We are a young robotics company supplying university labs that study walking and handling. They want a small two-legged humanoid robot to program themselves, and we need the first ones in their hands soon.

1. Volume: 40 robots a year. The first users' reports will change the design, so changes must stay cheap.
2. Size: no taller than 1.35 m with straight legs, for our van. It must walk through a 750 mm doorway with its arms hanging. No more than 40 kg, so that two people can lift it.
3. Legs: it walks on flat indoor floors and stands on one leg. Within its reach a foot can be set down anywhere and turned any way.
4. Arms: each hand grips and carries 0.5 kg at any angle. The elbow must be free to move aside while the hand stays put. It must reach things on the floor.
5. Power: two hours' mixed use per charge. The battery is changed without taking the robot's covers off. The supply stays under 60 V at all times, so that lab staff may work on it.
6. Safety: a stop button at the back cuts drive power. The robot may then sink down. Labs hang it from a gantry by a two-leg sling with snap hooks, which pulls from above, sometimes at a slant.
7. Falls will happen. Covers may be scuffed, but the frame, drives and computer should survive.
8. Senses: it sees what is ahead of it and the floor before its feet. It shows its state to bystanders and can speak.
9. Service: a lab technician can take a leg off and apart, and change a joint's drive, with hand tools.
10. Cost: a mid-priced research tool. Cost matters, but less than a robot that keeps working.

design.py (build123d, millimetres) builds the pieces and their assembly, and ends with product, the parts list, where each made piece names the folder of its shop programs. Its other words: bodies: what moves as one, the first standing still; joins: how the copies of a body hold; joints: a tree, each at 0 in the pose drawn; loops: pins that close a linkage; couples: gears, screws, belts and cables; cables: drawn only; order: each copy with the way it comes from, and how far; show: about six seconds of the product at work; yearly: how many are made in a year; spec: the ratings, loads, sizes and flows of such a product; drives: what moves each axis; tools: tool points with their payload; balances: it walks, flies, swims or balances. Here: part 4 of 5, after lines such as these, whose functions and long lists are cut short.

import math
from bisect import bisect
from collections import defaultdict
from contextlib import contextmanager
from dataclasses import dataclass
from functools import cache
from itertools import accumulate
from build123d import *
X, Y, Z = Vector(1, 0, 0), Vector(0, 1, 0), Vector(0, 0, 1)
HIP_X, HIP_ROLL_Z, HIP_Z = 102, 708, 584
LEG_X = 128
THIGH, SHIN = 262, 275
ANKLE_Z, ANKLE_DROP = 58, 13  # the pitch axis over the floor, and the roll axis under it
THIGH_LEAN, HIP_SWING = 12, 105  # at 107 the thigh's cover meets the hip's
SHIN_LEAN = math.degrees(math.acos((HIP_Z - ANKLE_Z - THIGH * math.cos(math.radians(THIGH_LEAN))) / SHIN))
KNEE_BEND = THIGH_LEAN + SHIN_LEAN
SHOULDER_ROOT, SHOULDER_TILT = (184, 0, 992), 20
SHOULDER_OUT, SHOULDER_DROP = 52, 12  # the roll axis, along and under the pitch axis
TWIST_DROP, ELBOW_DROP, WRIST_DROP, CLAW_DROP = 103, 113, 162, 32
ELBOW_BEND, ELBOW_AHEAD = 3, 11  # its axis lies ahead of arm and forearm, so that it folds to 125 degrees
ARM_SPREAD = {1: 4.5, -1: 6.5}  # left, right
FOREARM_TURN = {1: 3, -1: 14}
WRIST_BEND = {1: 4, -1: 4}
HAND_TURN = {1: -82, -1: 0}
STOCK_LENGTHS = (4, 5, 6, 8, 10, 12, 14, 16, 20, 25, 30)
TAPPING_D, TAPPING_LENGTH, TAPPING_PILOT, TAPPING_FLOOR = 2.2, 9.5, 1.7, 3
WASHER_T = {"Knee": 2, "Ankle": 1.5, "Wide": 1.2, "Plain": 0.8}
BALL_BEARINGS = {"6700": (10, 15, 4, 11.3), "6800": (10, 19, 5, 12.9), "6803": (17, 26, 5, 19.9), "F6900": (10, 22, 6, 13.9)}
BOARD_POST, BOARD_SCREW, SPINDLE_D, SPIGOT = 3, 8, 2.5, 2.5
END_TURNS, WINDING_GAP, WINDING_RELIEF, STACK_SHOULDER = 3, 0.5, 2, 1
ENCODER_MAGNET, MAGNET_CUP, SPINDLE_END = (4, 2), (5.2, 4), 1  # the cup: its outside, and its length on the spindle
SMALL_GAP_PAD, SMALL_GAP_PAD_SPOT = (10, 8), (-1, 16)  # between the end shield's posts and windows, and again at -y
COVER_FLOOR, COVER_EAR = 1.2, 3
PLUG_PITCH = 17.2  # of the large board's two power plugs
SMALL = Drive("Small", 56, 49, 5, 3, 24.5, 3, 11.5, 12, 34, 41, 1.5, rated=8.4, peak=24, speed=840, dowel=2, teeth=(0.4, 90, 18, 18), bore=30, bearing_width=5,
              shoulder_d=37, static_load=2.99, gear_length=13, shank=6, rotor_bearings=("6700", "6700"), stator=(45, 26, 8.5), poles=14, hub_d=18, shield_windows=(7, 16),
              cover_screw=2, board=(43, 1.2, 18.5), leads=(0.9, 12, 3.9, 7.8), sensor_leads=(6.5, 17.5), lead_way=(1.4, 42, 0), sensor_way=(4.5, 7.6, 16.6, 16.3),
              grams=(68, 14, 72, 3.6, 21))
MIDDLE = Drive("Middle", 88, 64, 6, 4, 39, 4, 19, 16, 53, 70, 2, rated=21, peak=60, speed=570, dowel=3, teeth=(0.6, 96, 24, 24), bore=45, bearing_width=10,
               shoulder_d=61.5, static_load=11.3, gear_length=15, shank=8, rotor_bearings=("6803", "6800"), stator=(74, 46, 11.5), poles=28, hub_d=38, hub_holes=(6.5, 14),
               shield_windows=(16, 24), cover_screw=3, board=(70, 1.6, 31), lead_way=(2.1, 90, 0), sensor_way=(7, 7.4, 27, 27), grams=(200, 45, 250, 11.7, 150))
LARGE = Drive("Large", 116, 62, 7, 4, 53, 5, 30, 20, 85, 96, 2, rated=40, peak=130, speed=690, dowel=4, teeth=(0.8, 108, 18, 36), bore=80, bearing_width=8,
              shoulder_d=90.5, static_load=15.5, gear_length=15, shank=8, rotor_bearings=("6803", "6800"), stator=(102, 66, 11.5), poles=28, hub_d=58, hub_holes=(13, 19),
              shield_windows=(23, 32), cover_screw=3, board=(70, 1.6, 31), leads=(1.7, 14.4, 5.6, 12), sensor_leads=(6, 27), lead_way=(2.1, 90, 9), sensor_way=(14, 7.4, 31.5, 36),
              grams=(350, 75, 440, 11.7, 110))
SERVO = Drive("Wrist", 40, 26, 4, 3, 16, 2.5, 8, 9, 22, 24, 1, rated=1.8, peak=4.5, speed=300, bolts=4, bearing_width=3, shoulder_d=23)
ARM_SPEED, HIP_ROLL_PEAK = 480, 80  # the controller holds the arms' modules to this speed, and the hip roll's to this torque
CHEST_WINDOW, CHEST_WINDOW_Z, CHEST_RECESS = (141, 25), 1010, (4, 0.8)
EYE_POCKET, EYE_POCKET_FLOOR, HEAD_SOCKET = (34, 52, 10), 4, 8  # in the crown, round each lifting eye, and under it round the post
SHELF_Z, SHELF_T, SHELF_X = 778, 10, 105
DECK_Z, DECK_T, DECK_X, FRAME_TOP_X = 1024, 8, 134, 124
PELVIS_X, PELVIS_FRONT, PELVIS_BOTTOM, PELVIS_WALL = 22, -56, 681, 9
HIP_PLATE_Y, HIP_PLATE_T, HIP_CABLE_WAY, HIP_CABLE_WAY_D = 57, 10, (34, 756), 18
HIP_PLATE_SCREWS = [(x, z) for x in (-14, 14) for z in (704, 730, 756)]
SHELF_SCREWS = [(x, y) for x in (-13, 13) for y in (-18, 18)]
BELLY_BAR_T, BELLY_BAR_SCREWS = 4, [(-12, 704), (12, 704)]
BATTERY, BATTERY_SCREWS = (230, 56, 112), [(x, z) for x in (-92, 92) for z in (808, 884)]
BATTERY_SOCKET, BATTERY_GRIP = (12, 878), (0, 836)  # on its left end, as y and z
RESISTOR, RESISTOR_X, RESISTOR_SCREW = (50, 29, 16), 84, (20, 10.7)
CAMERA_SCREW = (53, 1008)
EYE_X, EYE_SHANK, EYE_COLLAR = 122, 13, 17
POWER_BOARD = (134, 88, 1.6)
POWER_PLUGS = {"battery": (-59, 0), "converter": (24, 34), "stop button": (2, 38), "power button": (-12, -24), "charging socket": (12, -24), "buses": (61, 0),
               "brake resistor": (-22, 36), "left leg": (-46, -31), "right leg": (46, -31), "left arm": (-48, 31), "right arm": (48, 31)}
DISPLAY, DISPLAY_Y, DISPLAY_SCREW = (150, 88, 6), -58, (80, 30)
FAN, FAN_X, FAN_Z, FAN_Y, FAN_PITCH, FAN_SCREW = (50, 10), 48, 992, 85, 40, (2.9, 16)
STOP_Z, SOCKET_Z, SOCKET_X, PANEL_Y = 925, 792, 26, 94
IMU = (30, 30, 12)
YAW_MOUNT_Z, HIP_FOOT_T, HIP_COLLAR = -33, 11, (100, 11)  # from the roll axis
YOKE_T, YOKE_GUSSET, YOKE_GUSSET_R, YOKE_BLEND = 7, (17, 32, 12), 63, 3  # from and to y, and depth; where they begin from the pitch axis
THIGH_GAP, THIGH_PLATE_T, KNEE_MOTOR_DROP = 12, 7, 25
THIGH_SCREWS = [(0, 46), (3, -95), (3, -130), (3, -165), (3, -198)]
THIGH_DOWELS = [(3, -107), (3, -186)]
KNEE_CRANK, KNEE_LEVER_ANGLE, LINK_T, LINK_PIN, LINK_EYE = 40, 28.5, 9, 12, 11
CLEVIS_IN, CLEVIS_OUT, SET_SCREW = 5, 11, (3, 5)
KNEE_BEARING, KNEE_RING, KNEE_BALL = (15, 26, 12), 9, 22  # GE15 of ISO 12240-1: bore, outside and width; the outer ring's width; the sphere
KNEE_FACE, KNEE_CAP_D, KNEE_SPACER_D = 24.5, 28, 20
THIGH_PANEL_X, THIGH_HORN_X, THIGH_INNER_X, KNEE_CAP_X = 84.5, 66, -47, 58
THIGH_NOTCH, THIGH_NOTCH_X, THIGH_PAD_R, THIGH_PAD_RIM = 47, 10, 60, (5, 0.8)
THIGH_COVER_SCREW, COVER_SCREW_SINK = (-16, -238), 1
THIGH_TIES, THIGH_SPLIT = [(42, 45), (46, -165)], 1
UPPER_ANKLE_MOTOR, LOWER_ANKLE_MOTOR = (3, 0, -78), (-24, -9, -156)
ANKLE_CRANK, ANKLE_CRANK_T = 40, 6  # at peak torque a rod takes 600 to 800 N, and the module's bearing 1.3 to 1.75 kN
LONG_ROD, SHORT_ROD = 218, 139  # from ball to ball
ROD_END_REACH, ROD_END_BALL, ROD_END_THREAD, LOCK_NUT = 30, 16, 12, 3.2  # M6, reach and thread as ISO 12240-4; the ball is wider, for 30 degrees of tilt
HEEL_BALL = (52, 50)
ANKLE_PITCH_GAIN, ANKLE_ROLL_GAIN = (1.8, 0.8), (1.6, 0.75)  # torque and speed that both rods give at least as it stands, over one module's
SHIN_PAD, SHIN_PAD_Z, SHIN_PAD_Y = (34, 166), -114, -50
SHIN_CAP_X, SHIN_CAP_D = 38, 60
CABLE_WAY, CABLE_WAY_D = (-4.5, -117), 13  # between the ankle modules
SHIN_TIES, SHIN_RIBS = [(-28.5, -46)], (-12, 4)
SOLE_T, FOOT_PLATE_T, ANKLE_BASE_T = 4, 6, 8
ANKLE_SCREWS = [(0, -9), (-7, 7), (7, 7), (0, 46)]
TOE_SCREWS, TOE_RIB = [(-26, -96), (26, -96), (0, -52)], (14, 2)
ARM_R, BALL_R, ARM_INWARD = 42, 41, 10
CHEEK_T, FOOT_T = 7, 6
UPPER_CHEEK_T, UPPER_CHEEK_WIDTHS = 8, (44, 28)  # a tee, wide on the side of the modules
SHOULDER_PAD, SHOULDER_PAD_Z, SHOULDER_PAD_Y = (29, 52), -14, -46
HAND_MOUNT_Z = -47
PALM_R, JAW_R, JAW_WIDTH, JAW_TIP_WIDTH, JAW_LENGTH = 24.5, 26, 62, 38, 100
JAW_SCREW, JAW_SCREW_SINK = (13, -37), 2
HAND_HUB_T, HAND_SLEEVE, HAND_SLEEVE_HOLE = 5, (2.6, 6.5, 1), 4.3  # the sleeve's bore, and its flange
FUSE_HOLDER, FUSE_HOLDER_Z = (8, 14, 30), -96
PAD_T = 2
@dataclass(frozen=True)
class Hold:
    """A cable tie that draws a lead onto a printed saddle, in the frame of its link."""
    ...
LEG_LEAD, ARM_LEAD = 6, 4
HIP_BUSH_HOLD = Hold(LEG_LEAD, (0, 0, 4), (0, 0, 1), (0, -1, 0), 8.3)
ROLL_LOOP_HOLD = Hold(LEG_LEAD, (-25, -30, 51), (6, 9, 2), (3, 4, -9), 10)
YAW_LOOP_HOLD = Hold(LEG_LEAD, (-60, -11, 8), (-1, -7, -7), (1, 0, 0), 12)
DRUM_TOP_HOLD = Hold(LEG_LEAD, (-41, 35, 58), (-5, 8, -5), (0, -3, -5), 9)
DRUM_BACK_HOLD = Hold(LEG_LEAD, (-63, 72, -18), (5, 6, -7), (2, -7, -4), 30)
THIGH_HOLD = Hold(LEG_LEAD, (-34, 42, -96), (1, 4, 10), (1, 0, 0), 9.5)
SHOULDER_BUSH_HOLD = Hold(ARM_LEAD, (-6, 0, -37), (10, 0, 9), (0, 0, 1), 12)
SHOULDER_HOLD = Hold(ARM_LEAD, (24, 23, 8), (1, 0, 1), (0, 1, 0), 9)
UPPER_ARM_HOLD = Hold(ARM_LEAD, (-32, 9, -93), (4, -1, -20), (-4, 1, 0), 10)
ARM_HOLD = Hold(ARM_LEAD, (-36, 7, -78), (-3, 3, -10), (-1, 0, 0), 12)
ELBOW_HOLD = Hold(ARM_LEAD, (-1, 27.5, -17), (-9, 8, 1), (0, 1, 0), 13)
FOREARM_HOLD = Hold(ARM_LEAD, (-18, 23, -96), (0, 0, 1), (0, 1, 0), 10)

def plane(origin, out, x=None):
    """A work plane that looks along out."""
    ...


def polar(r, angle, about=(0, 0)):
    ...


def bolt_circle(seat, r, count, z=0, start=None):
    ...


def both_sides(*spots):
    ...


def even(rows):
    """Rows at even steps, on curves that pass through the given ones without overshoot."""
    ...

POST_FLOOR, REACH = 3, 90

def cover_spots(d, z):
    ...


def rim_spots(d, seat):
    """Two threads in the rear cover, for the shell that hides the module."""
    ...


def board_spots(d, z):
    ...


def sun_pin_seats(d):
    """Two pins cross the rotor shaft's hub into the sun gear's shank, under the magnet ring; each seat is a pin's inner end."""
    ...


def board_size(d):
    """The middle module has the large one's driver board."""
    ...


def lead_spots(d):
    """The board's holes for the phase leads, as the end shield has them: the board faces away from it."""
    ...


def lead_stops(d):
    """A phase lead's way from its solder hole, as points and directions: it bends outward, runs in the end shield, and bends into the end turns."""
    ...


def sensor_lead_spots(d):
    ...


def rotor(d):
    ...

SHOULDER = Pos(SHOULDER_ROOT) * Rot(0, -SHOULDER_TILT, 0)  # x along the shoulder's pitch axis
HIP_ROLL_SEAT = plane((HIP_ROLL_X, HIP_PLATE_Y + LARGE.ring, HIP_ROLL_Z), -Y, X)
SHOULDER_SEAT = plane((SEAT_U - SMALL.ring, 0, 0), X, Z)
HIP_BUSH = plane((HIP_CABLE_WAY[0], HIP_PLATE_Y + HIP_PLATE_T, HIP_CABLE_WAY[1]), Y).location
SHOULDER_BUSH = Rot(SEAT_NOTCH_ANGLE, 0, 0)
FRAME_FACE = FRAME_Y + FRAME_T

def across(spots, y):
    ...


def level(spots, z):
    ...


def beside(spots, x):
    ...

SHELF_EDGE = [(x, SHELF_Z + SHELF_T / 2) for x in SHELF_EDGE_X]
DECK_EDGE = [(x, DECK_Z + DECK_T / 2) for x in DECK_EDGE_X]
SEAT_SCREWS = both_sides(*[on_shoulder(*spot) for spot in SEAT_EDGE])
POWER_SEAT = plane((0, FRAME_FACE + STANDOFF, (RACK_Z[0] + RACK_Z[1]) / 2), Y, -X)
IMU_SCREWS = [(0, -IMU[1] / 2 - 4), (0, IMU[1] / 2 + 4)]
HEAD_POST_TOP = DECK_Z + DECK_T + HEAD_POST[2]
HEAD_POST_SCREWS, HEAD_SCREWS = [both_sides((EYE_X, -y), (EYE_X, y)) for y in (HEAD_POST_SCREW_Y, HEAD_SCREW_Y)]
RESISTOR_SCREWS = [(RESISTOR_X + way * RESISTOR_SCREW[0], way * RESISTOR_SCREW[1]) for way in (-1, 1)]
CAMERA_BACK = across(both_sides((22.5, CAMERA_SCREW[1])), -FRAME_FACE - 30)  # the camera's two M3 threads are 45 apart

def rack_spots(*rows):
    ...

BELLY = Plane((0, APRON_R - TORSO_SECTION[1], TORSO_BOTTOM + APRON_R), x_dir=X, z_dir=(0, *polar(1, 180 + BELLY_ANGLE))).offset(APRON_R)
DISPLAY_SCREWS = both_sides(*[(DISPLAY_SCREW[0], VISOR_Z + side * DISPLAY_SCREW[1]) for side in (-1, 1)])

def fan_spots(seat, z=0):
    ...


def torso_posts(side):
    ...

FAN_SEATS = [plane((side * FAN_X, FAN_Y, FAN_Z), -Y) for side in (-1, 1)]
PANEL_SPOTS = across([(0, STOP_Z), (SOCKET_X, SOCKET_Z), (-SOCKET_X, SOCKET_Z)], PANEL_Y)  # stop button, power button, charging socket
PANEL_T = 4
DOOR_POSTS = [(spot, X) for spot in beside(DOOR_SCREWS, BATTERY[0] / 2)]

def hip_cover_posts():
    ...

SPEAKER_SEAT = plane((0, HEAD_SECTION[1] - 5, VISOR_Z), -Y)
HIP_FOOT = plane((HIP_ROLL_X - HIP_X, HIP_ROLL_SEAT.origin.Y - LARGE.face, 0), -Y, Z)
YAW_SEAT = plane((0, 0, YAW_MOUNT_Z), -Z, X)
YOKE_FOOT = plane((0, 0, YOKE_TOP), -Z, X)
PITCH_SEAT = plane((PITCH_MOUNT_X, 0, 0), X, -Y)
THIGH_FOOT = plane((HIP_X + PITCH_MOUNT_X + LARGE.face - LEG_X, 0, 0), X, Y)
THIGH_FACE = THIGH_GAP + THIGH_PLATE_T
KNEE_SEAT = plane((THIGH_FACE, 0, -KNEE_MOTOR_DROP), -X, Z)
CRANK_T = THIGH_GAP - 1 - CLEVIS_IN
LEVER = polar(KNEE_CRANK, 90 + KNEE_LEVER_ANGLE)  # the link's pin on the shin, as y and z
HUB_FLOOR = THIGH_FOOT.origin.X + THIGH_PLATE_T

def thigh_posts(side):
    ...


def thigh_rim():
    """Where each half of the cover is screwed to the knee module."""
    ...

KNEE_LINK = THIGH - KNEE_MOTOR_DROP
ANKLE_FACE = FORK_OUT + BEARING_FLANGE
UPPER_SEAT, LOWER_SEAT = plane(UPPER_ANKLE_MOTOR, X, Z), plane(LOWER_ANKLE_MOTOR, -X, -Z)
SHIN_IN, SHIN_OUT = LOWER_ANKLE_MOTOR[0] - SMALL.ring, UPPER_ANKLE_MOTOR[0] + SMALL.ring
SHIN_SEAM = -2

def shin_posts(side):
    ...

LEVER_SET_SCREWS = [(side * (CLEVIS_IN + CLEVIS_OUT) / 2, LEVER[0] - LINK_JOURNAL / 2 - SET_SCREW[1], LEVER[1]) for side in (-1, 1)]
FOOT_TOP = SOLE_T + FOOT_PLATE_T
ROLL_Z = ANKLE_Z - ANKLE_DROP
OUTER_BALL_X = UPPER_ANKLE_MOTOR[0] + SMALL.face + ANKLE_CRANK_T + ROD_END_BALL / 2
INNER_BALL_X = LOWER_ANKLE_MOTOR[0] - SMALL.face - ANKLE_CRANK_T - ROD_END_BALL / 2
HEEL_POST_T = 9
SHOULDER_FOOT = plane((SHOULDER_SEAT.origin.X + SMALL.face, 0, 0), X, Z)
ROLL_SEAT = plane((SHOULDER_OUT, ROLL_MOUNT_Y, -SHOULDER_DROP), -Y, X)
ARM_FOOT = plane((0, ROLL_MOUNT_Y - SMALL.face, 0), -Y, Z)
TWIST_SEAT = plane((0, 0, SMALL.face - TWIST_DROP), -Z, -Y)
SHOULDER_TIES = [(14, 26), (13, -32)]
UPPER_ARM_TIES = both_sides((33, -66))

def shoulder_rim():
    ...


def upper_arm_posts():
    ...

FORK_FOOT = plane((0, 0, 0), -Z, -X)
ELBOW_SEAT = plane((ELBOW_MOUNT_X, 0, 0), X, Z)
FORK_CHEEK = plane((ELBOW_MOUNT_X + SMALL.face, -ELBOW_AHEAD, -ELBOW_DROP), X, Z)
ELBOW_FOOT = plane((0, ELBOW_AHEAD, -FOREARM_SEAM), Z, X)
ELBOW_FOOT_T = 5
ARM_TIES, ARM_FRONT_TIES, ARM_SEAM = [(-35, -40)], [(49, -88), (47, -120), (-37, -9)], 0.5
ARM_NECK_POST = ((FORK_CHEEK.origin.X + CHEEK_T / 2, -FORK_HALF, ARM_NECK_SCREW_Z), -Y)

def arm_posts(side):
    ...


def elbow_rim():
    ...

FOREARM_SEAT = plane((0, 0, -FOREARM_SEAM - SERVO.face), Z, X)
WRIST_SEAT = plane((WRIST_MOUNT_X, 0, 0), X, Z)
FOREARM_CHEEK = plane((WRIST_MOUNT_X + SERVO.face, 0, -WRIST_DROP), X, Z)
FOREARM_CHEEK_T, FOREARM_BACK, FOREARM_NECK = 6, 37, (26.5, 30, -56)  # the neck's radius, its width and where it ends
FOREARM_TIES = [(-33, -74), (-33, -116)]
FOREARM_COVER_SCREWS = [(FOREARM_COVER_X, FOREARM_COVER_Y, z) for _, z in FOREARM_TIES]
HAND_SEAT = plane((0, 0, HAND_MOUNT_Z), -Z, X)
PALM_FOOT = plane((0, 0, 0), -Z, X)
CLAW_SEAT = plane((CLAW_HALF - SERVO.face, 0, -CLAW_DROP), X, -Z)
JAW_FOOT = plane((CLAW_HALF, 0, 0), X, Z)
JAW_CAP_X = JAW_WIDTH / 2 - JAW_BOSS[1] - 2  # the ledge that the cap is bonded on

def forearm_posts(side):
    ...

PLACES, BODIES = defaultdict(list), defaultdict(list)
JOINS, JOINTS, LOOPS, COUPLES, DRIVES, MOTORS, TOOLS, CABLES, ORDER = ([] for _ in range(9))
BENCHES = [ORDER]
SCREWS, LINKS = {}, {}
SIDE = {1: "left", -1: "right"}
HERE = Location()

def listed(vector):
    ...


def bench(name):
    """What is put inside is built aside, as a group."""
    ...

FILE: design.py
class Link:
    """A body, with the frame in which its left-hand pieces are drawn. On the right side all that it is given is mirrored."""

    def __init__(self, name, frame=HERE, side=1):
        self.name, self.frame, self.side = name if name == "torso" else f"{SIDE[side]} {name}", frame, side
        self.role = name
        LINKS.setdefault((name, side), self)

    def flip(self, v):
        return Vector(self.side * v.X, v.Y, v.Z)

    def point(self, spot):
        return listed(self.flip((self.frame * Pos(spot)).position))

    def way(self, v):
        return listed(self.flip((self.frame * Pos(v)).position - self.frame.position))

    def add(self, piece, at=HERE, even="y"):
        """A copy of a piece; even names the axis across which it is symmetric, so that it serves on both sides."""
        seat = Plane(self.frame * (at.location if isinstance(at, Plane) else at))
        if self.side < 0:
            if piece.startswith("Left "):
                piece, even = "Right" + piece[4:], "x"
            seat = Plane(self.flip(seat.origin), self.flip(seat.x_dir) * (-1 if even == "x" else 1), self.flip(seat.z_dir) * (-1 if even == "z" else 1))
        PLACES[piece].append(seat.location)
        BODIES[self.name].append(copy := f"{piece}-{len(PLACES[piece])}")
        return copy

    def step(self, copies, *moves):
        """The moves lead from the place outward."""
        step = {"put": [copies] if isinstance(copies, str) else copies}
        if len(moves) == 1:
            step |= {"from": self.way(moves[0].normalized()), "travel": round(moves[0].length, 1)}
        elif moves:
            step["path"] = [self.way(move) for move in moves]
        BENCHES[-1].append(step)
        return copies

    def put(self, piece, *moves, at=HERE, even="y"):
        return self.step(self.add(piece, at, even), *moves)

    def screws(self, head, size, length, spots, out, *path):
        name = f"Tapping screw {size}x{length}" if head == "tapping" else f"{head.capitalize()} screw M{size}x{length}"
        SCREWS[name] = (head, size, length)
        return self.step([self.add(name, plane(spot, out)) for spot in spots], *(path or [out * (length + 40)]))

    def posts(self, posts, size, length=8):
        for out in {tuple(out) for _, out in posts}:
            self.screws("socket", size, length, [Vector(spot) + way * POST_FLOOR for spot, way in posts if tuple(way) == out], Vector(out))

    def tappers(self, spots, out):
        self.screws("tapping", TAPPING_D, TAPPING_LENGTH, spots, out)

    def ties(self, ties, out=Y, seam=0):
        self.tappers(across(ties, seam + out.Y * TAPPING_FLOOR), out)

    def covers(self, name, travel=120):
        return self.put(f"Left {name} front", -Y * travel), self.put(f"Left {name} back", Y * travel)

    def strap(self, hold, holder, at=HERE):
        """A cable tie, threaded through the holder's saddle and drawn round the lead."""
        tie = self.add("Leg cable tie" if hold.lead == LEG_LEAD else "Arm cable tie", at * hold.seat.location, even="z")
        BENCHES[-1].append({"put": [tie], "in_place": "tied"})
        join(tie, holder, "tie")
        return holder

    def strapped_covers(self, name, hold, travel=120):
        """The back, which has the saddle, goes on first, and the lead is tied before the front shuts it in."""
        back = self.strap(hold, self.put(f"Left {name} back", Y * travel))
        return self.put(f"Left {name} front", -Y * travel), back

    def hinge(self, name, parent, axis, span=None, at=(0, 0, 0)):
        joint = {"name": f"{SIDE[self.side]} {name}", "type": "hinge", "on": parent.name, "moves": self.name, "at": self.point(at), "axis": self.way(axis * self.side)}
        JOINTS.append(joint | ({"range": [round(end, 1) for end in span]} if span else {}))
        return joint["name"]


def join(a, b, how):
    JOINS.append([a, b, how])


def longest(limit):
    return max(length for length in STOCK_LENGTHS if length <= limit)

class Module:
    """A joint module or servo, with its case on one link and its output on another."""

    def __init__(self, d, name, case, seat, driven, foot):
        self.d, self.name, self.case, self.seat, self.driven, self.foot = d, name, case, seat, driven, foot
        self.out, self.rotor = seat.z_dir, None
        if d is SERVO:
            self.motor = [case.add("Servo case", seat), driven.add("Servo output", foot.offset(-d.face))]
            self.whole = self.motor
        else:
            with bench(f"{SIDE[case.side]} {name} module") as self.whole:
                self.build()

    def build(self):
        d, case, driven, seat, size = self.d, self.case, self.driven, self.seat, self.d.name
        rotor = self.rotor = Link(self.name + " rotor", case.frame, case.side)
        turned, front, rear, family = self.foot.offset(-d.face), self.out * 80, self.out * -80, board_size(d).name
        title = f"{SIDE[case.side]} {self.name}"

        def bearing(name, z):
            return case.step([case.add(f"Bearing {name} outer ring", seat.offset(z)), rotor.add(f"Bearing {name} inner ring", seat.offset(z))], rear)

        with bench(f"{title} rotor set") as rotor_set:
            shaft = rotor.put(f"{size} rotor shaft", at=seat)
            sun = rotor.put(f"{size} sun gear", front, at=seat)
            for pin in (Plane(seat.location * own.location) for own in sun_pin_seats(d)):
                join(rotor.put(f"{size} sun pin", pin.z_dir * 40, at=pin), shaft, "glue")
            magnets = rotor.put(f"{size} rotor", rear, at=seat)
        with bench(f"{title} end shield") as shield_set:
            shield = case.put(f"{size} end shield", at=seat)
            guide = case.put(f"{size} lead guide", front, at=seat)

        body = case.put(f"{size} housing", at=seat)
        near = bearing(d.rotor_bearings[0], d.web_z)
        rotor.step(rotor_set, rear)
        coils = case.put(f"{size} stator", rear, at=seat)
        far = bearing(d.rotor_bearings[1], d.rear_bearing_z)
        case.step(shield_set, rear)  # the leads are drawn through their guide as it goes on
        ring = rotor.put("Pole wheel", rear, at=seat.offset(d.rear_z))
        fixed_gear, output = case.step([case.add(f"{size} ring gear", seat), driven.add(f"{size} carrier", turned)], front)
        rollers = case.step([case.add(f"{size} roller outer ring", seat), driven.add(f"{size} roller inner ring", turned)], front)
        flange = driven.put(f"{size} output flange", self.foot.z_dir * 40, at=turned)
        pins = case.step([case.add(f"{size} dowel", seat.location * Pos(d.mount_r, 0, -d.ring)), driven.add(f"{size} dowel", self.foot.location * Pos(d.out_r, 0, 3 - 2 * d.ring))], front)
        cup, tip = [driven.put(piece, self.foot.z_dir * -40, at=turned.offset(d.rear_z + SPINDLE_END)) for piece in ("Magnet cup", "Encoder magnet")]
        if d is not SMALL:
            join(case.put("Gap pad", rear, at=seat.offset(d.board_z)), shield, "glue")
        else:
            x, y = SMALL_GAP_PAD_SPOT
            for way in (-1, 1):
                join(case.put("Small gap pad", rear, at=seat.location * Pos(x, way * y, d.board_z)), shield, "glue")
        case.put(f"{family} driver board", rear, at=seat.location * Pos(0, 0, d.board_z) * Rot(180, 0, 0))
        case.screws("socket", d.cover_screw, BOARD_SCREW, [seat.from_local_coords(p) for p in board_spots(d, d.board_z - d.board[1])], -self.out)
        case.put(f"{size} rear cover", rear, at=seat)
        case.screws("socket", d.cover_screw, 2 * d.cover_screw + 4, [seat.from_local_coords(p) for p in cover_spots(d, d.cover_z - COVER_EAR)], -self.out)
        for a, b in ((near[0], body), (near[1], shaft), (far[1], shaft), (rollers[0], body), (rollers[1], output), (pins[0], body), (pins[1], flange), (sun, shaft)):
            join(a, b, "press")
        for a, b in ((far[0], shield), (coils, body), (magnets, shaft), (ring, shaft), (cup, output), (tip, cup), (fixed_gear, body), (guide, shield)):
            join(a, b, "glue")
        self.motor, self.gears = [coils, magnets], [sun, output]
        MOTORS.append(self)

    def mount(self, *moves):
        """Sets it into its bracket from behind, and screws it on."""
        self.case.step(self.whole, *(moves or [self.out * -150]))
        self.bolt()

    def bolt(self):
        d = self.d
        self.case.screws("countersunk", d.screw, longest(d.ring + 2 * d.screw), bolt_circle(self.seat, d.mount_r, d.bolts, d.ring), self.out)

    def couple(self, thickness, head="countersunk"):
        """Screws the driven link onto the output."""
        d = self.d
        length = longest(thickness + (6 if d is SERVO else d.face - d.proud + d.thread - 0.5))
        self.driven.screws(head, d.out_screw, length, bolt_circle(self.foot, d.out_r, d.bolts, thickness), self.foot.z_dir)

    def turns(self, joint):
        """The rotor follows this joint through the gear set."""
        if self.rotor:
            axis = next(Vector(j["axis"]) for j in JOINTS if j["name"] == joint)
            sense = 1 if axis.dot(Vector(self.rotor.way(self.out * self.case.side))) > 0 else -1
            moves_case = next(j["moves"] for j in JOINTS if j["name"] == joint) == self.case.name
            spin_joint = self.rotor.hinge(self.name + " rotor", self.case, self.out * (-sense if moves_case else sense), at=self.seat.origin)
            COUPLES.append({"follows": spin_joint, "drive": joint, "ratio": self.d.ratio, "between": self.gears, "unit": True})
        return joint

    def drives(self, joint, gain=1, pace=1, **more):
        d = self.d
        DRIVES.append({"joint": joint, "by": self.motor, "rated": round(gain * d.rated, 1), "peak": round(gain * d.peak, 1), "speed": round(pace * d.speed), "brake": False, **more})

    def works(self, joint, **more):
        self.drives(self.turns(joint), pace=ARM_SPEED / SMALL.speed if self.d is SMALL else 1, **more)


def sleeved(link, hub, foot):
    """Screws a printed hub to a servo through its four sleeves; they are bonded in as they stand in the counterbores."""
    out, head = foot.z_dir, HAND_HUB_T + HAND_SLEEVE[2]
    for copy in link.step([link.add("Hand sleeve", plane(spot, out)) for spot in bolt_circle(foot, SERVO.out_r, SERVO.bolts)], out * 70):
        join(copy, hub, "glue")
    link.screws("socket", SERVO.out_screw, longest(head + 6), bolt_circle(foot, SERVO.out_r, SERVO.bolts, head), out)


def pivot(outer, inner, name, centre, axis, face, seats):
    """Two bearings in a fork, a pin through them and the hub between them, and the washer and screw that clamp it."""
    bearing, width, thread = ("GE15", KNEE_BEARING[2], 6) if name == "Knee" else ("F6900", BALL_BEARINGS["F6900"][2], 5)
    local = lambda at: outer_to(inner, outer) * at.location
    for way, fork in zip((axis, -axis), seats):
        at = plane(Vector(centre) + way * (face - width), way)
        if name == "Knee":
            outer.step(inner.add("Knee spacer", local(plane(Vector(centre) + way * CLEVIS_OUT, way))), way * 30)
        ring, _ = outer.step([outer.add(f"Bearing {bearing} outer ring", at), inner.add(f"Bearing {bearing} inner ring", local(at))], way * (width + 4))
        join(ring, fork, "press")
    outer.step(inner.add(f"{name} pin", local(plane(centre, axis))), axis * (2 * face + 20))
    seat = plane(Vector(centre) - axis * face, -axis)
    outer.step(inner.add(f"{name} washer", local(seat)), -axis * 8)
    head = Plane(local(seat.offset(WASHER_T[name])))
    inner.screws("button", thread, 2 * thread, [head.origin], head.z_dir)


def outer_to(inner, outer):
    return inner.frame.inverse() * outer.frame


def crank_angle(centre, ball, rod):
    """How far above the level an ankle crank points backward, when its rod reaches the ball on the foot."""
    dy, dz = ball.Y - centre[1], ball.Z - centre[2]
    reach = math.hypot(dy, dz)
    return math.degrees(math.atan2(dz, dy) + math.acos((reach**2 + ANKLE_CRANK**2 - rod**2) / (2 * reach * ANKLE_CRANK)))


def ankle_drive(name, shin, foot, seat, ball_x, rod):
    """Module and crank of one ankle rod; gives the module, the crank's link and the rod's two balls in the shin's frame."""
    low = (outer_to(shin, foot) * Pos(ball_x, *HEEL_BALL)).position
    arm = Vector(0, *polar(1, crank_angle(tuple(seat.origin), low, rod)))
    face = Plane(seat.origin + seat.z_dir * SMALL.face, x_dir=arm, z_dir=seat.z_dir)
    crank = Link(name + " crank", shin.frame, shin.side)
    module = Module(SMALL, name, shin, seat, crank, face)
    module.mount()
    crank.put("Ankle crank", seat.z_dir * 30, at=face)
    module.couple(ANKLE_CRANK_T)
    module.turns(crank.hinge(name + " crank", shin, X, at=seat.origin))
    return module, crank, face.from_local_coords((ANKLE_CRANK, 0, ANKLE_CRANK_T + ROD_END_BALL / 2)), low


def ankle_rod(name, crank, foot, high, low, out):
    rod, down = Link(name.lower(), crank.frame, crank.side), (low - high).normalized()
    with bench(rod.name) as whole:
        rod.put(name, at=plane((high + low) / 2, down))
        for ball, way, holder in ((high, down, crank), (low, -down, foot)):
            eye = Plane(ball, x_dir=way, z_dir=out)
            rod.put("Lock nut", way * -30, at=plane(ball + way * ROD_END_REACH, way))
            rod.step([rod.add("Rod end housing", eye), holder.add("Rod end ball", outer_to(holder, rod) * eye.location)], way * -30)
    rod.step(whole, out * 60)
    crank.screws("button", 6, ROD_END_BALL + ANKLE_CRANK_T, [high + out * ROD_END_BALL / 2], out)
    foot.screws("button", 6, ROD_END_BALL + HEEL_POST_T, [(outer_to(foot, rod) * Pos(low + out * ROD_END_BALL / 2)).position], out)
    JOINTS.append({"name": rod.name, "type": "ball", "on": crank.name, "moves": rod.name, "at": rod.point(high), "axis": rod.way(down)})
    LOOPS.append({"between": [rod.name, foot.name], "type": "ball", "at": rod.point(low), "axis": rod.way(X)})


def leg(side):
    torso = Link("torso", side=side)
    hip = Link("hip", Pos(HIP_X, 0, HIP_ROLL_Z), side)
    yoke = Link("yoke", Pos(HIP_X, 0, HIP_Z), side)
    thigh = Link("thigh", Pos(LEG_X, 0, HIP_Z) * Rot(-THIGH_LEAN, 0, 0), side)
    shin = Link("shin", thigh.frame * Pos(0, 0, -THIGH) * Rot(KNEE_BEND, 0, 0), side)
    cross = Link("ankle cross", shin.frame * Pos(0, 0, -SHIN) * Rot(-SHIN_LEAN, 0, 0), side)
    foot = Link("foot", cross.frame * Pos(0, 0, -ANKLE_Z), side)
    crank = Link("knee crank", thigh.frame, side)
    lever = Vector(0, *polar(KNEE_CRANK, 90 + KNEE_LEVER_ANGLE + KNEE_BEND))
    crank_pin = lever - Z * KNEE_MOTOR_DROP
    link = Link("knee link", thigh.frame * Pos(crank_pin), side)

    roll = Module(LARGE, "hip roll", torso, HIP_ROLL_SEAT, hip, HIP_FOOT)
    roll.mount()
    hip.put("Left hip bracket", -Y * 20, -Z * 150)
    roll.couple(HIP_FOOT_T)
    roll.works(hip.hinge("hip roll", torso, -Y, (-21, 88), (HIP_FOOT.origin.X, 0, 0)), peak=HIP_ROLL_PEAK)

    yaw = Module(MIDDLE, "hip yaw", hip, YAW_SEAT, yoke, YOKE_FOOT)
    yaw.mount()
    dome = hip.put("Left yaw cover", Z * 150)
    hip.posts([(spot, Z) for spot in rim_spots(MIDDLE, YAW_SEAT)], 3)
    for hold in (ROLL_LOOP_HOLD, YAW_LOOP_HOLD):
        hip.strap(hold, dome)
    yoke.put("Hip yoke", -Z * 60)
    yaw.couple(YOKE_T, "button")
    yaw.works(yoke.hinge("hip yaw", hip, Z, (-58, 58)))

    pitch = Module(LARGE, "hip pitch", yoke, PITCH_SEAT, thigh, THIGH_FOOT)
    with bench(f"{SIDE[side]} hip drum") as drum:
        yoke.step(pitch.whole)
        can = yoke.put("Drum cover", -X * 90, even="z")
        yoke.posts([(spot, -X) for spot in rim_spots(LARGE, PITCH_SEAT)], 3)
    yoke.step(drum, -X * 14, -Y * 200)
    pitch.bolt()
    for hold in (DRUM_TOP_HOLD, DRUM_BACK_HOLD):
        yoke.strap(hold, can)
    with bench(f"{SIDE[side]} thigh frame") as framed:
        frame = thigh.put("Left thigh frame")
        join(thigh.put("Needle bearing", X * 30, at=plane((HUB_FLOOR, 0, -KNEE_MOTOR_DROP), X)), frame, "press")
        for pin in thigh.step([thigh.add("Large dowel", plane(spot, X)) for spot in beside(THIGH_DOWELS, THIGH_GAP - LARGE.ring)], X * 30):
            join(pin, frame, "press")
    thigh.step(framed, X * 120)
    pitch.couple(THIGH_PLATE_T)
    pitch.works(thigh.hinge("hip pitch", yoke, -X, (-HIP_SWING - THIGH_LEAN, HIP_SWING - THIGH_LEAN)))

    crank_face = Plane(KNEE_SEAT.origin - X * LARGE.face, x_dir=-lever, z_dir=-X)
    knee = Module(LARGE, "knee", thigh, KNEE_SEAT, crank, crank_face)
    with bench(f"{SIDE[side]} knee drive") as drive:
        plate = thigh.put("Left thigh plate")
        knee.mount()
        with bench(crank.name) as cranked:
            join(crank.put("Knee crank", at=crank_face), crank.put("Crank journal", X * 40, at=crank_face), "press")
        crank.step(cranked, -X * 40)
        knee.couple(CRANK_T)
        with bench(link.name) as bushed:
            bar = link.put("Knee link", at=Plane.YZ, even="z")
            for bush in link.step([link.add("Link bush", plane((0, 0, z), X)) for z in (0, -KNEE_LINK)], X * 30):
                join(bush, bar, "press")
        link.step(bushed, -X * 40)
        pin_end = crank_pin + X * (CLEVIS_IN - LINK_T - 1)
        crank.put("Wide washer", -X * 20, at=plane(pin_end, -X))
        crank.screws("button", 5, 10, [pin_end - X * WASHER_T["Wide"]], -X)
    thigh.step(drive, X * 150)
    thigh.screws("countersunk", 5, 16, beside(THIGH_SCREWS, THIGH_FACE), X)

    with bench(f"{SIDE[side]} lower leg") as lower_leg:
        bone = shin.put("Left shin frame")
        join(shin.put("Cable bush", X * 50, at=plane((SHIN_OUT, *CABLE_WAY), X)), bone, "glue")
        upper = ankle_drive("upper ankle", shin, foot, UPPER_SEAT, OUTER_BALL_X, LONG_ROD)
        lower = ankle_drive("lower ankle", shin, foot, LOWER_SEAT, INNER_BALL_X, SHORT_ROD)
        cross.put("Ankle cross", -Z * 60)
        pivot(shin, cross, "Ankle", (0, 0, -SHIN), X, ANKLE_FACE, (bone, bone))
        block = foot.put("Left ankle block", -Z * 80)
        pivot(foot, cross, "Ankle", (0, 0, ROLL_Z), -Y, ANKLE_FACE, (block, block))
        sole_plate = foot.put("Foot plate", -Z * 40, even="x")
        foot.screws("countersunk", 5, FOOT_PLATE_T + ANKLE_BASE_T, level(ANKLE_SCREWS, SOLE_T), -Z)
        foot.put("Foot shell", -Y * 180, even="x")
        foot.tappers(level(TOE_SCREWS, FOOT_TOP - TAPPING_FLOOR), -Z)
        join(foot.put("Sole", -Z * 30, even="x"), sole_plate, "glue")
        ankle_rod("Long rod", upper[1], foot, *upper[2:], X)
        ankle_rod("Short rod", lower[1], foot, *lower[2:], -X)
    thigh.step(lower_leg, Y * 250)
    shin.put("Knee sleeve", Y * 60, at=Plane.YZ)
    pivot(thigh, shin, "Knee", (0, 0, -THIGH), X, KNEE_FACE, (plate, frame))
    shin.put("Lever pin", X * 60, at=plane((-CLEVIS_OUT, *LEVER), X))
    shin.step([shin.add("Set screw", plane(spot, -Y)) for spot in LEVER_SET_SCREWS], -Y * 40)

    knee.turns(crank.hinge("knee crank", thigh, X, at=KNEE_SEAT.origin))
    link.hinge("knee link", crank, X)
    LOOPS.append({"between": [link.name, shin.name], "at": shin.point((0, *LEVER)), "axis": [1, 0, 0]})
    # Crank and lever are equal and parallel, so the knee has the module's torque all through its range. At the ends the link then takes 6.8 kN,
    # a little over half of which goes into the crank's needle bearing.
    knee.drives(shin.hinge("knee", thigh, X, (-KNEE_BEND, 123 - KNEE_BEND)))
    # The cranks don't reach the ends of pitch and roll at once
    ankle_pitch = cross.hinge("ankle pitch", shin, -X, (-20 - SHIN_LEAN, 50 - SHIN_LEAN))
    ankle_roll = foot.hinge("ankle roll", cross, Y, (-25, 25), (0, 0, ROLL_Z))
    upper[0].drives(ankle_pitch, *ANKLE_PITCH_GAIN, **{"with": ankle_roll})
    lower[0].drives(ankle_roll, *ANKLE_ROLL_GAIN, **{"with": ankle_pitch})

    front, _ = thigh.covers("thigh", 160)
    inner = thigh.put("Left thigh cover", -X * 50)
    thigh.posts(thigh_posts(-1) + thigh_posts(1), 3)
    thigh.screws("countersunk", 3, 10, thigh_rim(), X)
    thigh.ties(THIGH_TIES)
    thigh.tappers([(THIGH_INNER_X + COVER_SCREW_SINK, *THIGH_COVER_SCREW)], -X)
    thigh.strap(THIGH_HOLD, inner)
    join(thigh.put("Thigh pad", -Y * 100, at=Pos(THIGH_NOTCH_X, 0, 0), even="x"), front, "glue")
    front, _ = shin.covers("shin")
    shin.posts(shin_posts(-1) + shin_posts(1), 3)
    shin.ties(SHIN_TIES, seam=SHIN_SEAM)
    join(shin.put("Shin pad", -Y * 30, at=plane((0, SHIN_PAD_Y + PAD_T, SHIN_PAD_Z), -Y)), front, "glue")
    join(shin.put("Calf pad", X * 30, at=plane((SHIN_CAP_X, *UPPER_ANKLE_MOTOR[1:]), X)), front, "glue")


def arm(side, pitch, shoulder):
    upper = Link("upper arm", SHOULDER * Pos(SHOULDER_OUT, 0, -SHOULDER_DROP) * Rot(0, SHOULDER_TILT - ARM_SPREAD[side], 0), side)
    fork = Link("arm", upper.frame * Pos(0, 0, -TWIST_DROP), side)
    elbow = Link("elbow", fork.frame * Pos(0, -ELBOW_AHEAD, -ELBOW_DROP) * Rot(-ELBOW_BEND, 0, 0), side)
    forearm = Link("forearm", elbow.frame * Pos(0, ELBOW_AHEAD, 0) * Rot(0, 0, FOREARM_TURN[side]), side)
    wrist = Link("wrist", forearm.frame * Pos(0, 0, -WRIST_DROP) * Rot(-WRIST_BEND[side], 0, 0), side)
    palm = Link("palm", wrist.frame * Pos(0, 0, HAND_MOUNT_Z - SERVO.face) * Rot(0, 0, HAND_TURN[side]), side)
    jaw = Link("jaw", palm.frame * Pos(0, 0, -CLAW_DROP), side)

    shoulder.put("Left shoulder bracket", X * 100)
    pitch.couple(FOOT_T, "socket")
    pitch.works(shoulder.hinge("shoulder pitch", pitch.case, -X, (-70, 170)))
    roll = Module(SMALL, "shoulder roll", shoulder, ROLL_SEAT, upper, ARM_FOOT)
    roll.mount()
    shoulder.strapped_covers("shoulder", SHOULDER_HOLD)
    shoulder.posts(shoulder_rim(), 2)
    shoulder.ties(SHOULDER_TIES)

    twist = Module(SMALL, "arm twist", upper, TWIST_SEAT, fork, FORK_FOOT)
    with bench(upper.name) as group:
        upper.put("Upper arm bracket", even="x")
        twist.mount()
    upper.step(group, -Y * 120)
    roll.couple(UPPER_CHEEK_T)
    roll.works(upper.hinge("shoulder roll", shoulder, -Y, (-ARM_INWARD - ARM_SPREAD[side], 150 - ARM_SPREAD[side])))
    halves = upper.strapped_covers("upper arm", UPPER_ARM_HOLD)
    upper.posts(upper_arm_posts(), 2.5)
    upper.ties(UPPER_ARM_TIES, -Y)
    for way, cover in zip((-Y, Y), halves):
        join(upper.put("Shoulder pad", way * 30, at=Plane(way * (-SHOULDER_PAD_Y - PAD_T) + Z * SHOULDER_PAD_Z, x_dir=X * -way.Y, z_dir=way), even="x"), cover, "glue")
    fork.put("Left elbow fork", -Z * 60)
    twist.couple(FOOT_T, "socket")
    twist.works(fork.hinge("arm twist", upper, Z, (-120, 120)))

    wrist_pitch = Module(SERVO, "wrist pitch", wrist, WRIST_SEAT, forearm, FOREARM_CHEEK)
    hand_roll = Module(SERVO, "hand roll", wrist, HAND_SEAT, palm, PALM_FOOT)
    claw = Module(SERVO, "claw", palm, CLAW_SEAT, jaw, JAW_FOOT)
    with bench(f"{SIDE[side]} hand") as hand:
        wrist.put("Wrist front" if side > 0 else "Wrist back", even="y")
        for servo in (wrist_pitch, hand_roll):
            wrist.step(servo.whole, Y * 60)
        wrist.put("Wrist back" if side > 0 else "Wrist front", Y * 60, even="y")
        for servo in (wrist_pitch, hand_roll):
            servo.bolt()
        sleeved(palm, palm.put("Palm", -Z * 40), PALM_FOOT)
        claw.mount(-X * 60)
        fixed, side_screw = Pos(0, 0, -CLAW_DROP) * Rot(0, 0, 180), Vector(JAW_SCREW_SINK - JAW_WIDTH / 2, *JAW_SCREW)
        for link, at, out in ((jaw, HERE, X), (palm, fixed, -X)):
            finger = link.put("Left jaw", out * 90, at=at)
            sleeved(link, finger, Plane(at * JAW_FOOT.location))
            join(link.put("Jaw cap", out * 20, at=at * plane((JAW_CAP_X, 0, 0), X).location), finger, "glue")  # on a dab of silicone, so that it comes off for the screws
        jaw.tappers([side_screw], -X)
        palm.tappers([(fixed * Pos(side_screw)).position], X)

    bend = Module(SMALL, "elbow", elbow, ELBOW_SEAT, fork, FORK_CHEEK)
    turn = Module(SERVO, "forearm roll", forearm, FOREARM_SEAT, elbow, ELBOW_FOOT)
    with bench(forearm.name) as group:
        frame = forearm.put("Forearm frame")
        turn.mount(-Z * 12, -X * 60)
        join(forearm.put("Fuse holder", -X * 60), frame, "glue")
        elbow.put("Left elbow bracket", Z * 40)
        turn.couple(ELBOW_FOOT_T)
        bend.mount()
        with bench(f"{elbow.name} cover") as tied:
            elbow.strap(ELBOW_HOLD, elbow.put("Left elbow cover"))
        elbow.step(tied, -X * 90)  # the lead is drawn through the roll servo's bore as it goes on
        elbow.posts(elbow_rim(), 2)
        forearm.step(hand, -X * 100)
        wrist_pitch.couple(FOREARM_CHEEK_T)
        forearm.strapped_covers("forearm", FOREARM_HOLD)
        forearm.posts(forearm_posts(-1) + forearm_posts(1), 2.5)
        forearm.ties(FOREARM_TIES)
        forearm.put("Left forearm cover", -X * 40)
        forearm.tappers([Vector(spot) - X * TAPPING_FLOOR for spot in FOREARM_COVER_SCREWS], -X)
    fork.step(group, -X * 5, -Y * 250)
    bend.couple(CHEEK_T)
    fork.strapped_covers("arm", ARM_HOLD)
    fork.posts(arm_posts(-1) + arm_posts(1) + [ARM_NECK_POST], 2.5)
    fork.ties(ARM_TIES)
    fork.ties(ARM_FRONT_TIES, -Y, ARM_SEAM)

    bend.works(elbow.hinge("elbow", fork, -X, (-ELBOW_BEND, 125 - ELBOW_BEND)))
    turn.works(forearm.hinge("forearm roll", elbow, Z, (-120 - FOREARM_TURN[side], 120 - FOREARM_TURN[side])))
    wrist_pitch.works(wrist.hinge("wrist pitch", forearm, -X, (-60 - WRIST_BEND[side], 60 - WRIST_BEND[side])))
    hand_roll.works(palm.hinge("hand roll", wrist, Z, (-120 - HAND_TURN[side], 120 - HAND_TURN[side])))
    claw.works(jaw.hinge("claw", palm, X, (0, 60)))
    TOOLS.append({"on": BODIES[jaw.name][1], "at": jaw.point((0, 0, 20 - JAW_LENGTH)), "payload_kg": 0.5})

def robot():
    torso = Link("torso")
    torso.put("Pelvis block")
    torso.put("Inertial unit", X * 80)
    torso.screws("socket", 3, 14, level(IMU_SCREWS, PELVIS_BOTTOM), -Z)
    plate = torso.put("Hip plate", Y * 40)
    torso.screws("socket", 5, 20, across(HIP_PLATE_SCREWS, HIP_PLATE_Y + HIP_PLATE_T), Y)
    torso.put("Belly bar", -Y * 40)
    torso.screws("socket", 4, 12, across(BELLY_BAR_SCREWS, PELVIS_FRONT - BELLY_BAR_T), -Y)
    for side in SIDE:
        leg(side)
    for side in (-1, 1):
        pelvis = Link("torso", side=side)
        join(pelvis.strap(HIP_BUSH_HOLD, pelvis.put("Hip bush", Y * 80, at=HIP_BUSH, even="x"), HIP_BUSH), plate, "glue")

    torso.put("Shelf", Z * 60)
    torso.screws("countersunk", 5, 20, level(SHELF_SCREWS, SHELF_Z + SHELF_T), Z)

    shoulders = {}
    with bench("chest frame") as chest:
        with bench("deck") as deck:
            torso.put("Deck")
            torso.step([torso.add("Head post", Pos(x, y, DECK_Z + DECK_T)) for x, y in both_sides((EYE_X, 0))], Z * 40)
            torso.screws("socket", 6, 20, level(HEAD_POST_SCREWS, DECK_Z), -Z)
        torso.put("Frame plate")
        torso.step(deck, -Y * 80)
        torso.put("Brake resistor", -Z * 40)
        torso.screws("socket", 3, 8, level(RESISTOR_SCREWS, DECK_Z - 2.5), -Z)
        for side in SIDE:
            root, shoulder = Link("torso", SHOULDER, side), Link("shoulder", SHOULDER, side)
            module = Module(SMALL, "shoulder pitch", root, SHOULDER_SEAT, shoulder, SHOULDER_FOOT)
            with bench(f"{SIDE[side]} shoulder root") as seated:
                seat = root.put("Shoulder seat")
                module.mount()
                join(root.strap(SHOULDER_BUSH_HOLD, root.put("Shoulder bush", X * 30, at=SHOULDER_BUSH), SHOULDER_BUSH), seat, "glue")
            root.step(seated, -Y * 80)
            shoulders[side] = module, shoulder
        torso.screws("countersunk", 4, 8, across(SEAT_SCREWS, FRAME_FACE), Y)
        torso.screws("countersunk", 4, 10, across(DECK_EDGE, FRAME_FACE), Y)
    torso.step(chest, Y * 150)
    torso.screws("countersunk", 4, 10, across(SHELF_EDGE, FRAME_FACE), Y)
    torso.put("Frame plate", -Y * 80, at=Rot(0, 0, 180))
    torso.screws("countersunk", 4, 8, across(SEAT_SCREWS, -FRAME_FACE), -Y)
    torso.screws("countersunk", 4, 10, across(SHELF_EDGE + DECK_EDGE, -FRAME_FACE), -Y)

    for unit, rows, way in (("Computer", (1, 2), -Y), ("Bus interface", (0,), -Y), ("Converter", (2,), Y)):
        torso.put(unit, way * 80)
        torso.screws("socket", 3, 6, across(rack_spots(*rows), way.Y * (FRAME_FACE + 2)), way)
    torso.step([torso.add("Standoff", plane(spot, Y)) for spot in across(rack_spots(0, 1), FRAME_FACE)], Y * 30)
    torso.put("Power board", Y * 60, at=POWER_SEAT)
    torso.screws("socket", 3, 6, across(rack_spots(0, 1), POWER_SEAT.origin.Y + POWER_BOARD[2]), Y)
    with bench("camera") as camera:
        torso.put("Camera mount")
        torso.put("Depth camera", -Y * 40)
        torso.posts([(spot, Y) for spot in CAMERA_BACK], 3, 6)
    torso.step(camera, Z * 4, -Y * 80)
    torso.screws("socket", 3, 8, across(both_sides(CAMERA_SCREW), -FRAME_FACE - 4), -Y)
    torso.put("Hip cover", Y * 100)
    torso.posts(hip_cover_posts(), 3)

    with bench("chest cover") as front:
        cover = torso.put("Chest cover")
        join(torso.put("Chest window", -Y * 30), cover, "glue")
        join(torso.put("Belly camera", BELLY.z_dir * 40), cover, "glue")
    with bench("back cover") as back:
        torso.put("Back cover")
        torso.step([torso.add("Fan", seat) for seat in FAN_SEATS], -Y * 120)
        torso.screws("tapping", *FAN_SCREW, [spot for seat in FAN_SEATS for spot in fan_spots(seat, FAN[1])], -Y)
        torso.step([torso.add(part, plane(spot, Y)) for part, spot in zip(("Stop button", "Power button", "Charging socket"), PANEL_SPOTS)], Y * 50)
        torso.step([torso.add("Panel nut", plane(Vector(spot) - Y * PANEL_T, -Y)) for spot in PANEL_SPOTS], -Y * 120)
    for group, side in ((front, -1), (back, 1)):
        torso.step(group, Y * side * 200)
        torso.posts(torso_posts(side), 3, 6)

    # The battery goes in through its door, with the covers on; its lead is plugged in last.
    torso.put("Battery", X * 300)
    torso.screws("socket", 4, 10, across(BATTERY_SCREWS, FRAME_FACE), Y, Y * 100)
    torso.put("Battery door", X * 60)
    torso.posts(DOOR_POSTS, 3)

    with bench("head") as head:
        drum = torso.put("Head shell")
        join(torso.put("Loudspeaker", -Y * 220, at=SPEAKER_SEAT), drum, "glue")
        torso.put("Display", -Y * 80)
        torso.tappers(across(DISPLAY_SCREWS, DISPLAY_Y - 2), -Y)
        join(torso.put("Visor", -Y * 40), drum, "glue")  # on adhesive tape, so that it comes off for the display
    torso.step(head, Z * 140)
    pocket_floor = HEAD_POST_TOP + EYE_POCKET_FLOOR
    torso.step([torso.add("Plain washer", Pos(spot)) for spot in level(HEAD_SCREWS, pocket_floor)], Z * 40)
    torso.screws("socket", 4, 12, level(HEAD_SCREWS, pocket_floor + WASHER_T["Plain"]), Z)
    torso.step([torso.add("Lifting eye", Pos(spot)) for spot in level(both_sides((EYE_X, 0)), HEAD_POST_TOP)], Z * 60)

    for side in SIDE:
        arm(side, *shoulders[side])


robot()


# ================================================================ cables
# 48 V, 60 A peak: battery -> power board: two soft-starting transistor switches in series -> limb bus -> one fused outlet a limb, 30 A a leg and 10 A an arm.
# Each switch has its own contact of the stop button. The power button opens both, and a third before the converter.
# Braking current returns to the battery past open switches and blown fuses, through diodes. Over 57 V a chopper sends it to the brake resistor (12 A).
# 19 V 5 A: converter -> computer, which drives the loudspeaker and feeds cameras, display and bus interface (5 V, USB), and through that the inertial unit.
# 24 V 1 A: converter -> both fans.
# Leg harness (48 V, CAN): hip roll -> hip yaw -> hip pitch -> knee, on XT60 plugs and 2.5 mm2; from the knee's 10 A fuse -> upper ankle -> lower ankle.
# Arm harness (48 V, CAN): shoulder pitch -> roll -> twist -> elbow -> the forearm's 5 A fuse -> forearm roll -> wrist pitch -> hand roll -> claw.
# Every board and servo has an inlet and an outlet, so no lead is spliced. Shin and arm have two cores of 0.5 mm2 a pole on 5 A contacts, and a CAN pair of 0.2 mm2: 4 mm sheathed.
# Behind the forearm's fuse a lead has one core of 0.34 mm2 a pole and a CAN pair of 0.08 mm2, 2.6 mm sleeved, on four-pole plugs. The controller shares out 4.5 A to the servos.
# The forearm's lead and the claw's go through the bores of the roll servos with their crimped contacts, which are then pushed into their housings.
# Cores are PTFE-covered. Each CAN pair ends in 120 ohm in its last outlet. Phase leads are 0.5 mm2 in the small module, and 1.5 mm2 in the others.
# A driver takes at most 25 A (large), 12 A (middle) or 5 A (small) from the bus, which gives peak torque up to over half of top speed.
# The controller shares out 30 A to a leg (45 A for a second), 10 A to an arm and 60 A in all.
# A lead is held only at its plugs and ties. From tie to tie it crosses a joint as a free service loop; the points between give the loop's shape as the robot stands.
# The hip's loops hang outside the covers: roll, 135 long, over the yaw cover; yaw, 160, ahead of the yoke's neck; pitch, 255, behind the thigh.
# The arm's loops pass through their axes: shoulder pitch, 185 long; twist, 120; elbow, 66; forearm roll, 165. At shoulder roll, wrist and knee the lead is free from plug to plug.
# Each driver takes its motor's three phases and thermistor, reads both its encoders, and cuts the torque back as winding or transistors grow hot. No axis has a brake.
def cable(d, *route):
    """A route is a link, points and ties in its frame, the next link, and so on. Each stretch is nearly an arc."""
    stops, aims = [], {}
    for entry in route:
        if isinstance(entry, Link):
            link = entry
        elif isinstance(entry, Hold):
            aims[len(stops)] = Vector(link.way(entry.seat.z_dir))
            stops.append((link.name, Vector(link.point(entry.at))))
        else:
            stops.append((link.name, Vector(link.point(entry))))
    chords = [b - a for (_, a), (_, b) in zip(stops, stops[1:])]
    ways = [(a / a.dot(a) + b / b.dot(b)).normalized() for a, b in zip(chords, chords[1:])] or [chords[0].normalized()]
    first, last = (chord * (2 * chord.dot(way) / chord.dot(chord)) - way for chord, way in ((chords[0], ways[0]), (chords[-1], ways[-1])))
    ways = [first, *ways[:len(stops) - 2], last]
    for k, aim in aims.items():
        ways[k] = aim if aim.dot(ways[k]) > 0 else -aim
    laid(d, [[name, listed(spot), listed(way)] for (name, spot), way in zip(stops, ways)])


def laid(d, through):
    CABLES.append({"d": d, "finish": "black rubber", "through": through})


def plug(d, seat, lane, lead=0):
    """Where the lead in (or on) meets a module's sockets, or a point so far out along the radius. The plugs aren't drawn"""
    if d is SERVO:
        return seat.from_local_coords((3 - d.od / 2 - lead, 2.5 * lane, 3 - d.length))
    aside, height = (3, 2.2) if d is SMALL else (PLUG_PITCH / 2, 4.2)
    return seat.from_local_coords((4 - d.board[0] / 2 - lead, aside * lane, d.board_z - d.board[1] - height))


def outlet(name, lead=0):
    return POWER_SEAT.from_local_coords((*POWER_PLUGS[name], POWER_BOARD[2] + 3 + lead))


def leg_cables(side):
    torso, bush = Link("torso", side=side), Link("torso", HIP_BUSH, side)
    hip, yoke, thigh, shin = (LINKS[name, side] for name in ("hip", "yoke", "thigh", "shin"))
    roll, yaw, pitch, knee = (LARGE, HIP_ROLL_SEAT), (MIDDLE, YAW_SEAT), (LARGE, PITCH_SEAT), (LARGE, KNEE_SEAT)
    cable(6, torso, outlet("left leg"), outlet("left leg", 10), (45, 75, 801), (37, 80, 775), (17, 94, 752), (14, 114, 728), plug(*roll, 1, 24), plug(*roll, 1))
    cable(6, torso, plug(*roll, -1), plug(*roll, -1, 24), (11, 118, 710), (7, 112, 739), (22, 99, 754),
          bush, HIP_BUSH_HOLD, torso, (45, 45, 762), hip, (-30, 30, 65), (-11, 3, 62), ROLL_LOOP_HOLD,
          (-43, -45, 47), (-62, -42, 39), (-69, -27, 30), (-61, -11, 25), plug(*yaw, 1))
    cable(6, hip, plug(*yaw, -1), (-46, 7, 24), (-55, 1, 19),
          YAW_LOOP_HOLD, (-58, -37, -16), yoke, (-33, -36, 71), (-29, 9, 65), DRUM_TOP_HOLD,
          (-57, 60, 43), (-66, 64, 28), (-71, 57, 14), plug(*pitch, -1))
    cable(6, yoke, plug(*pitch, 1), (-70, 58, -8),
          DRUM_BACK_HOLD, (-42, 104, -39), (-2, 134, -51), thigh, (9, 107, -41), (-24, 56, -71), THIGH_HOLD,
          (-38, 37, -117), (-25, 29, -141), (9, 32, -141), (38, 29, -108), (62, 15, -102), plug(*knee, 1, 26), plug(*knee, 1))
    cable(4, thigh, plug(*knee, -1), plug(*knee, -1, 26), (62, -6, -104), (40, -2, -138), (33, 0, -205), (34, -6, -245),
          shin, (33, -10, -8), (24, -12, -28), (22, -12, -50), (25, -8, -95), (19, -7, -111), (7, -7, -117), (-12, -7, -117), (-30, -7, -117), plug(SMALL, UPPER_SEAT, 1, 8),
          plug(SMALL, UPPER_SEAT, 1))
    cable(4, shin, plug(SMALL, UPPER_SEAT, -1), plug(SMALL, UPPER_SEAT, -1, 8), (-41, 1, -110), (-28, -2, -117), (7, -2, -117), (17, -5, -120), plug(SMALL, LOWER_SEAT, 1, 8),
          plug(SMALL, LOWER_SEAT, 1))


def arm_cables(side):
    torso, root, bush = Link("torso", side=side), Link("torso", SHOULDER, side), Link("torso", SHOULDER * SHOULDER_BUSH, side)
    shoulder, upper, fork, elbow, forearm, wrist, palm = (LINKS[name, side] for name in ("shoulder", "upper arm", "arm", "elbow", "forearm", "wrist", "palm"))
    cable(4, torso, outlet("left arm"), (50, 58, 878), (64, 66, 892), (110, 48, 906), (138, 16, 921), root, plug(SMALL, SHOULDER_SEAT, -1, 10), plug(SMALL, SHOULDER_SEAT, -1))
    cable(4, root, plug(SMALL, SHOULDER_SEAT, 1), (-53, -1, -27), (-29, 18, -37), (-22, 21, -38),
          bush, SHOULDER_BUSH_HOLD, root, (18, 0, 0), shoulder, (24, -14, 8), (48, -20, 19), (68, -9, 16), (63, 17, 18), (47, 23, 18), SHOULDER_HOLD,
          (20, 23, -2), (23, 23, -10), plug(SMALL, ROLL_SEAT, -1))
    cable(4, shoulder, plug(SMALL, ROLL_SEAT, 1), (39, 30, -5), upper, (2, 37, 7), (16, 37, -9), (6, 35, -35), (1, 30, -44), plug(SMALL, TWIST_SEAT, 1))
    cable(4, upper, plug(SMALL, TWIST_SEAT, -1), (-4, 31, -53), (-19, 33, -61), (-31, 18, -76),
          UPPER_ARM_HOLD, (-29, 6, -106), (-12, 4, -122), (0, 0, -139), fork, (-6, -4, -55), ARM_HOLD,
          (-39, 2, -98), (-38, -ELBOW_AHEAD, -ELBOW_DROP), elbow, (-33, -3, -10), plug(SMALL, ELBOW_SEAT, 1))
    fuse = lambda lane: (FOREARM_NECK[0] - FUSE_HOLDER[0] / 2, 3.5 * lane, FUSE_HOLDER_Z)
    cable(4, elbow, plug(SMALL, ELBOW_SEAT, -1), (-22.5, 7, -27), (-22.5, 14.5, -31), (-21, 25, -29.5), (-16.5, 31, -24), (-9.5, 32, -19),
          ELBOW_HOLD, (3.5, 20, -19.5), (3, 12.5, -26.5), (0.5, 10, -34), forearm, (0, 0, -56), (3, -4, -82), (6, -5.5, -111), (-3.5, 6, -122), (-14, 18.5, -115.5), FOREARM_HOLD,
          (-13, 23, -82), (2, 20, -76), (16, 12, -80), fuse(1))
    cable(2.6, forearm, fuse(-1), (18, -8, -83), (4, -12, -77), (-11, -8, -73), plug(SERVO, FOREARM_SEAT, -1))
    cable(2.6, forearm, plug(SERVO, FOREARM_SEAT, 1), (-18, 1, -80), (-22, -3, -108), (-36, -2, -132), (-38, 0, -152), wrist, (-31, 0, 0), (-18, -1, -4), (-4, -2.5, -14), plug(SERVO, WRIST_SEAT, 1))
    cable(2.6, wrist, plug(SERVO, WRIST_SEAT, -1), (-1, 3.5, -15.5), (-9, 4.5, -14.5), plug(SERVO, HAND_SEAT, -1))
    cable(2.6, wrist, plug(SERVO, HAND_SEAT, 1), (-21, -5, -11), (-9, -3, -4), (0, -1, -13), (0, 0, -23), (1, 0, -42), palm, (0.5, 0, 1), (-3.5, 0, -5), (-9.5, 0, -9.5), plug(SERVO, CLAW_SEAT, 0))


def torso_cables():
    torso = Link("torso")
    cable(6, torso, (BATTERY[0] / 2, *BATTERY_SOCKET), (135, 24, 877), (133, 48, 872), (112, 66, 868), (86, 80, 864), (65, 72, 852), outlet("battery"))
    cable(4, torso, outlet("converter"), (-24, 58, 881), (-23, 67, 894), (-22, 52, 926), (-22, 46, 944))
    cable(3, torso, outlet("brake resistor"), (22, 57, 886), (24, 56, 906), (34, 24, 930), (42, 4, 995), (RESISTOR_X - RESISTOR[0] / 2, 0, DECK_Z - 9))
    # Every lead to the back cover or the chest cover has a loop, so that the cover can be drawn off to unplug it.
    cable(3, torso, (0, 66, STOP_Z), (10, 55, 927), (32, 64, 927), (40, 82, 912), (24, 85, 895), (2, 70, 885), outlet("stop button"))
    for name, side in (("power button", 1), ("charging socket", -1)):
        cable(2.5, torso, (side * SOCKET_X, 66, SOCKET_Z), (side * 20, 54, 794), (side * 6, 60, 799), (side * 4, 84, 812), (side * 10, 85, 838), (side * 12, 64, 831), outlet(name))
    cable(4, torso, (-52, -44, 820), (-102, -46, 826), (-126, -22, 828), (-126, 22, 828), (-102, 60, 827), (-76, 69, 832), (-63, 60, 841), outlet("buses"))
    cable(4, torso, (20, FRAME_FACE, 960), (20, -FRAME_FACE, 955))  # converter to computer
    for side in SIDE:
        loop = [(52, 48, 954), (82, 48, 942), (116, 48, 940), (134, 50, 972), (122, 58, 1006), (96, 72, 1012), (FAN_X + FAN[0] / 2, 79, 1004)]
        for lane in (0, 2):
            cable(1.3, torso, *[(side * x, y + lane, z) for x, y, z in loop])
    cable(3, torso, (-30, -45, 870), (-30, -45, 846))  # computer to bus interface
    cable(3, torso, (30, -45, 794), (27, -42, 771), (11, -27, 744), (21, -15, 723), (25, -4, 705), (IMU[0] / 2, 0, 696))
    cable(3, torso, (0, -64, 870), (12, -66, 838), (58, -68, 818), (56, -70, 780), (0, -70, 772), (-54, -70, 760), (-52, -70, 724), (-12, -68, 708), BELLY.from_local_coords((0, 0, -14)))
    cable(3, torso, (50, -62, 980), (59, -69, 992), (56, -75, 1006), (45, -76, CHEST_WINDOW_Z))
    cable(3, torso, (-20, -FRAME_FACE, 955), (-20, -8, 972), (-20, 0, 1030), (-20, -20, 1078), (-20, DISPLAY_Y, 1090))
    for x in (-3, 3):
        cable(1.5, torso, (x, -FRAME_FACE, 955), (x, -4, 975), (x, 6, 1040), (x, 40, 1096), SPEAKER_SEAT.from_local_coords((x, 0, 16)))


def phase_leads(module):
    """Each phase runs from its solder hole through its channel of the lead guide to the end turns; the thermistor's two leads have a hole of their own."""
    d, case, seat = module.d, module.case, module.seat
    at = lambda v: seat.from_local_coords((v.X, case.side * v.Y, v.Z))
    lead = lambda size, stops: laid(size, [[case.name, case.point(at(spot)), case.way(at(way) - seat.origin)] for spot, way in stops])
    for hole in lead_spots(d):
        lead(d.lead_way[0], [(Vector(hole) + spot, way) for spot, way in lead_stops(d)])
    _, x, _, y = d.sensor_way
    for lane, (pad_x, pad_y) in zip((-0.7, 0.7), sensor_lead_spots(board_size(d))):
        lead(0.8, [(Vector(pad_x, -pad_y, d.board_z), Z), (Vector(x + lane, -y, d.shield_z + WINDING_GAP), Z)])


torso_cables()
for motor in MOTORS:
    phase_leads(motor)
for limb_side in SIDE:
    leg_cables(limb_side)
    arm_cables(limb_side)


# ================================================================ the pieces
SILVER, BLACK, RUBBER = "#96979d paint", "#1c1c1e paint", "#202022 rubber"
AL, HARD_AL, STEEL, CASE_STEEL = "aluminium 6061-T6", "aluminium 7075-T6", "alloy steel 42CrMo4", "case-hardening steel 16MnCr5"
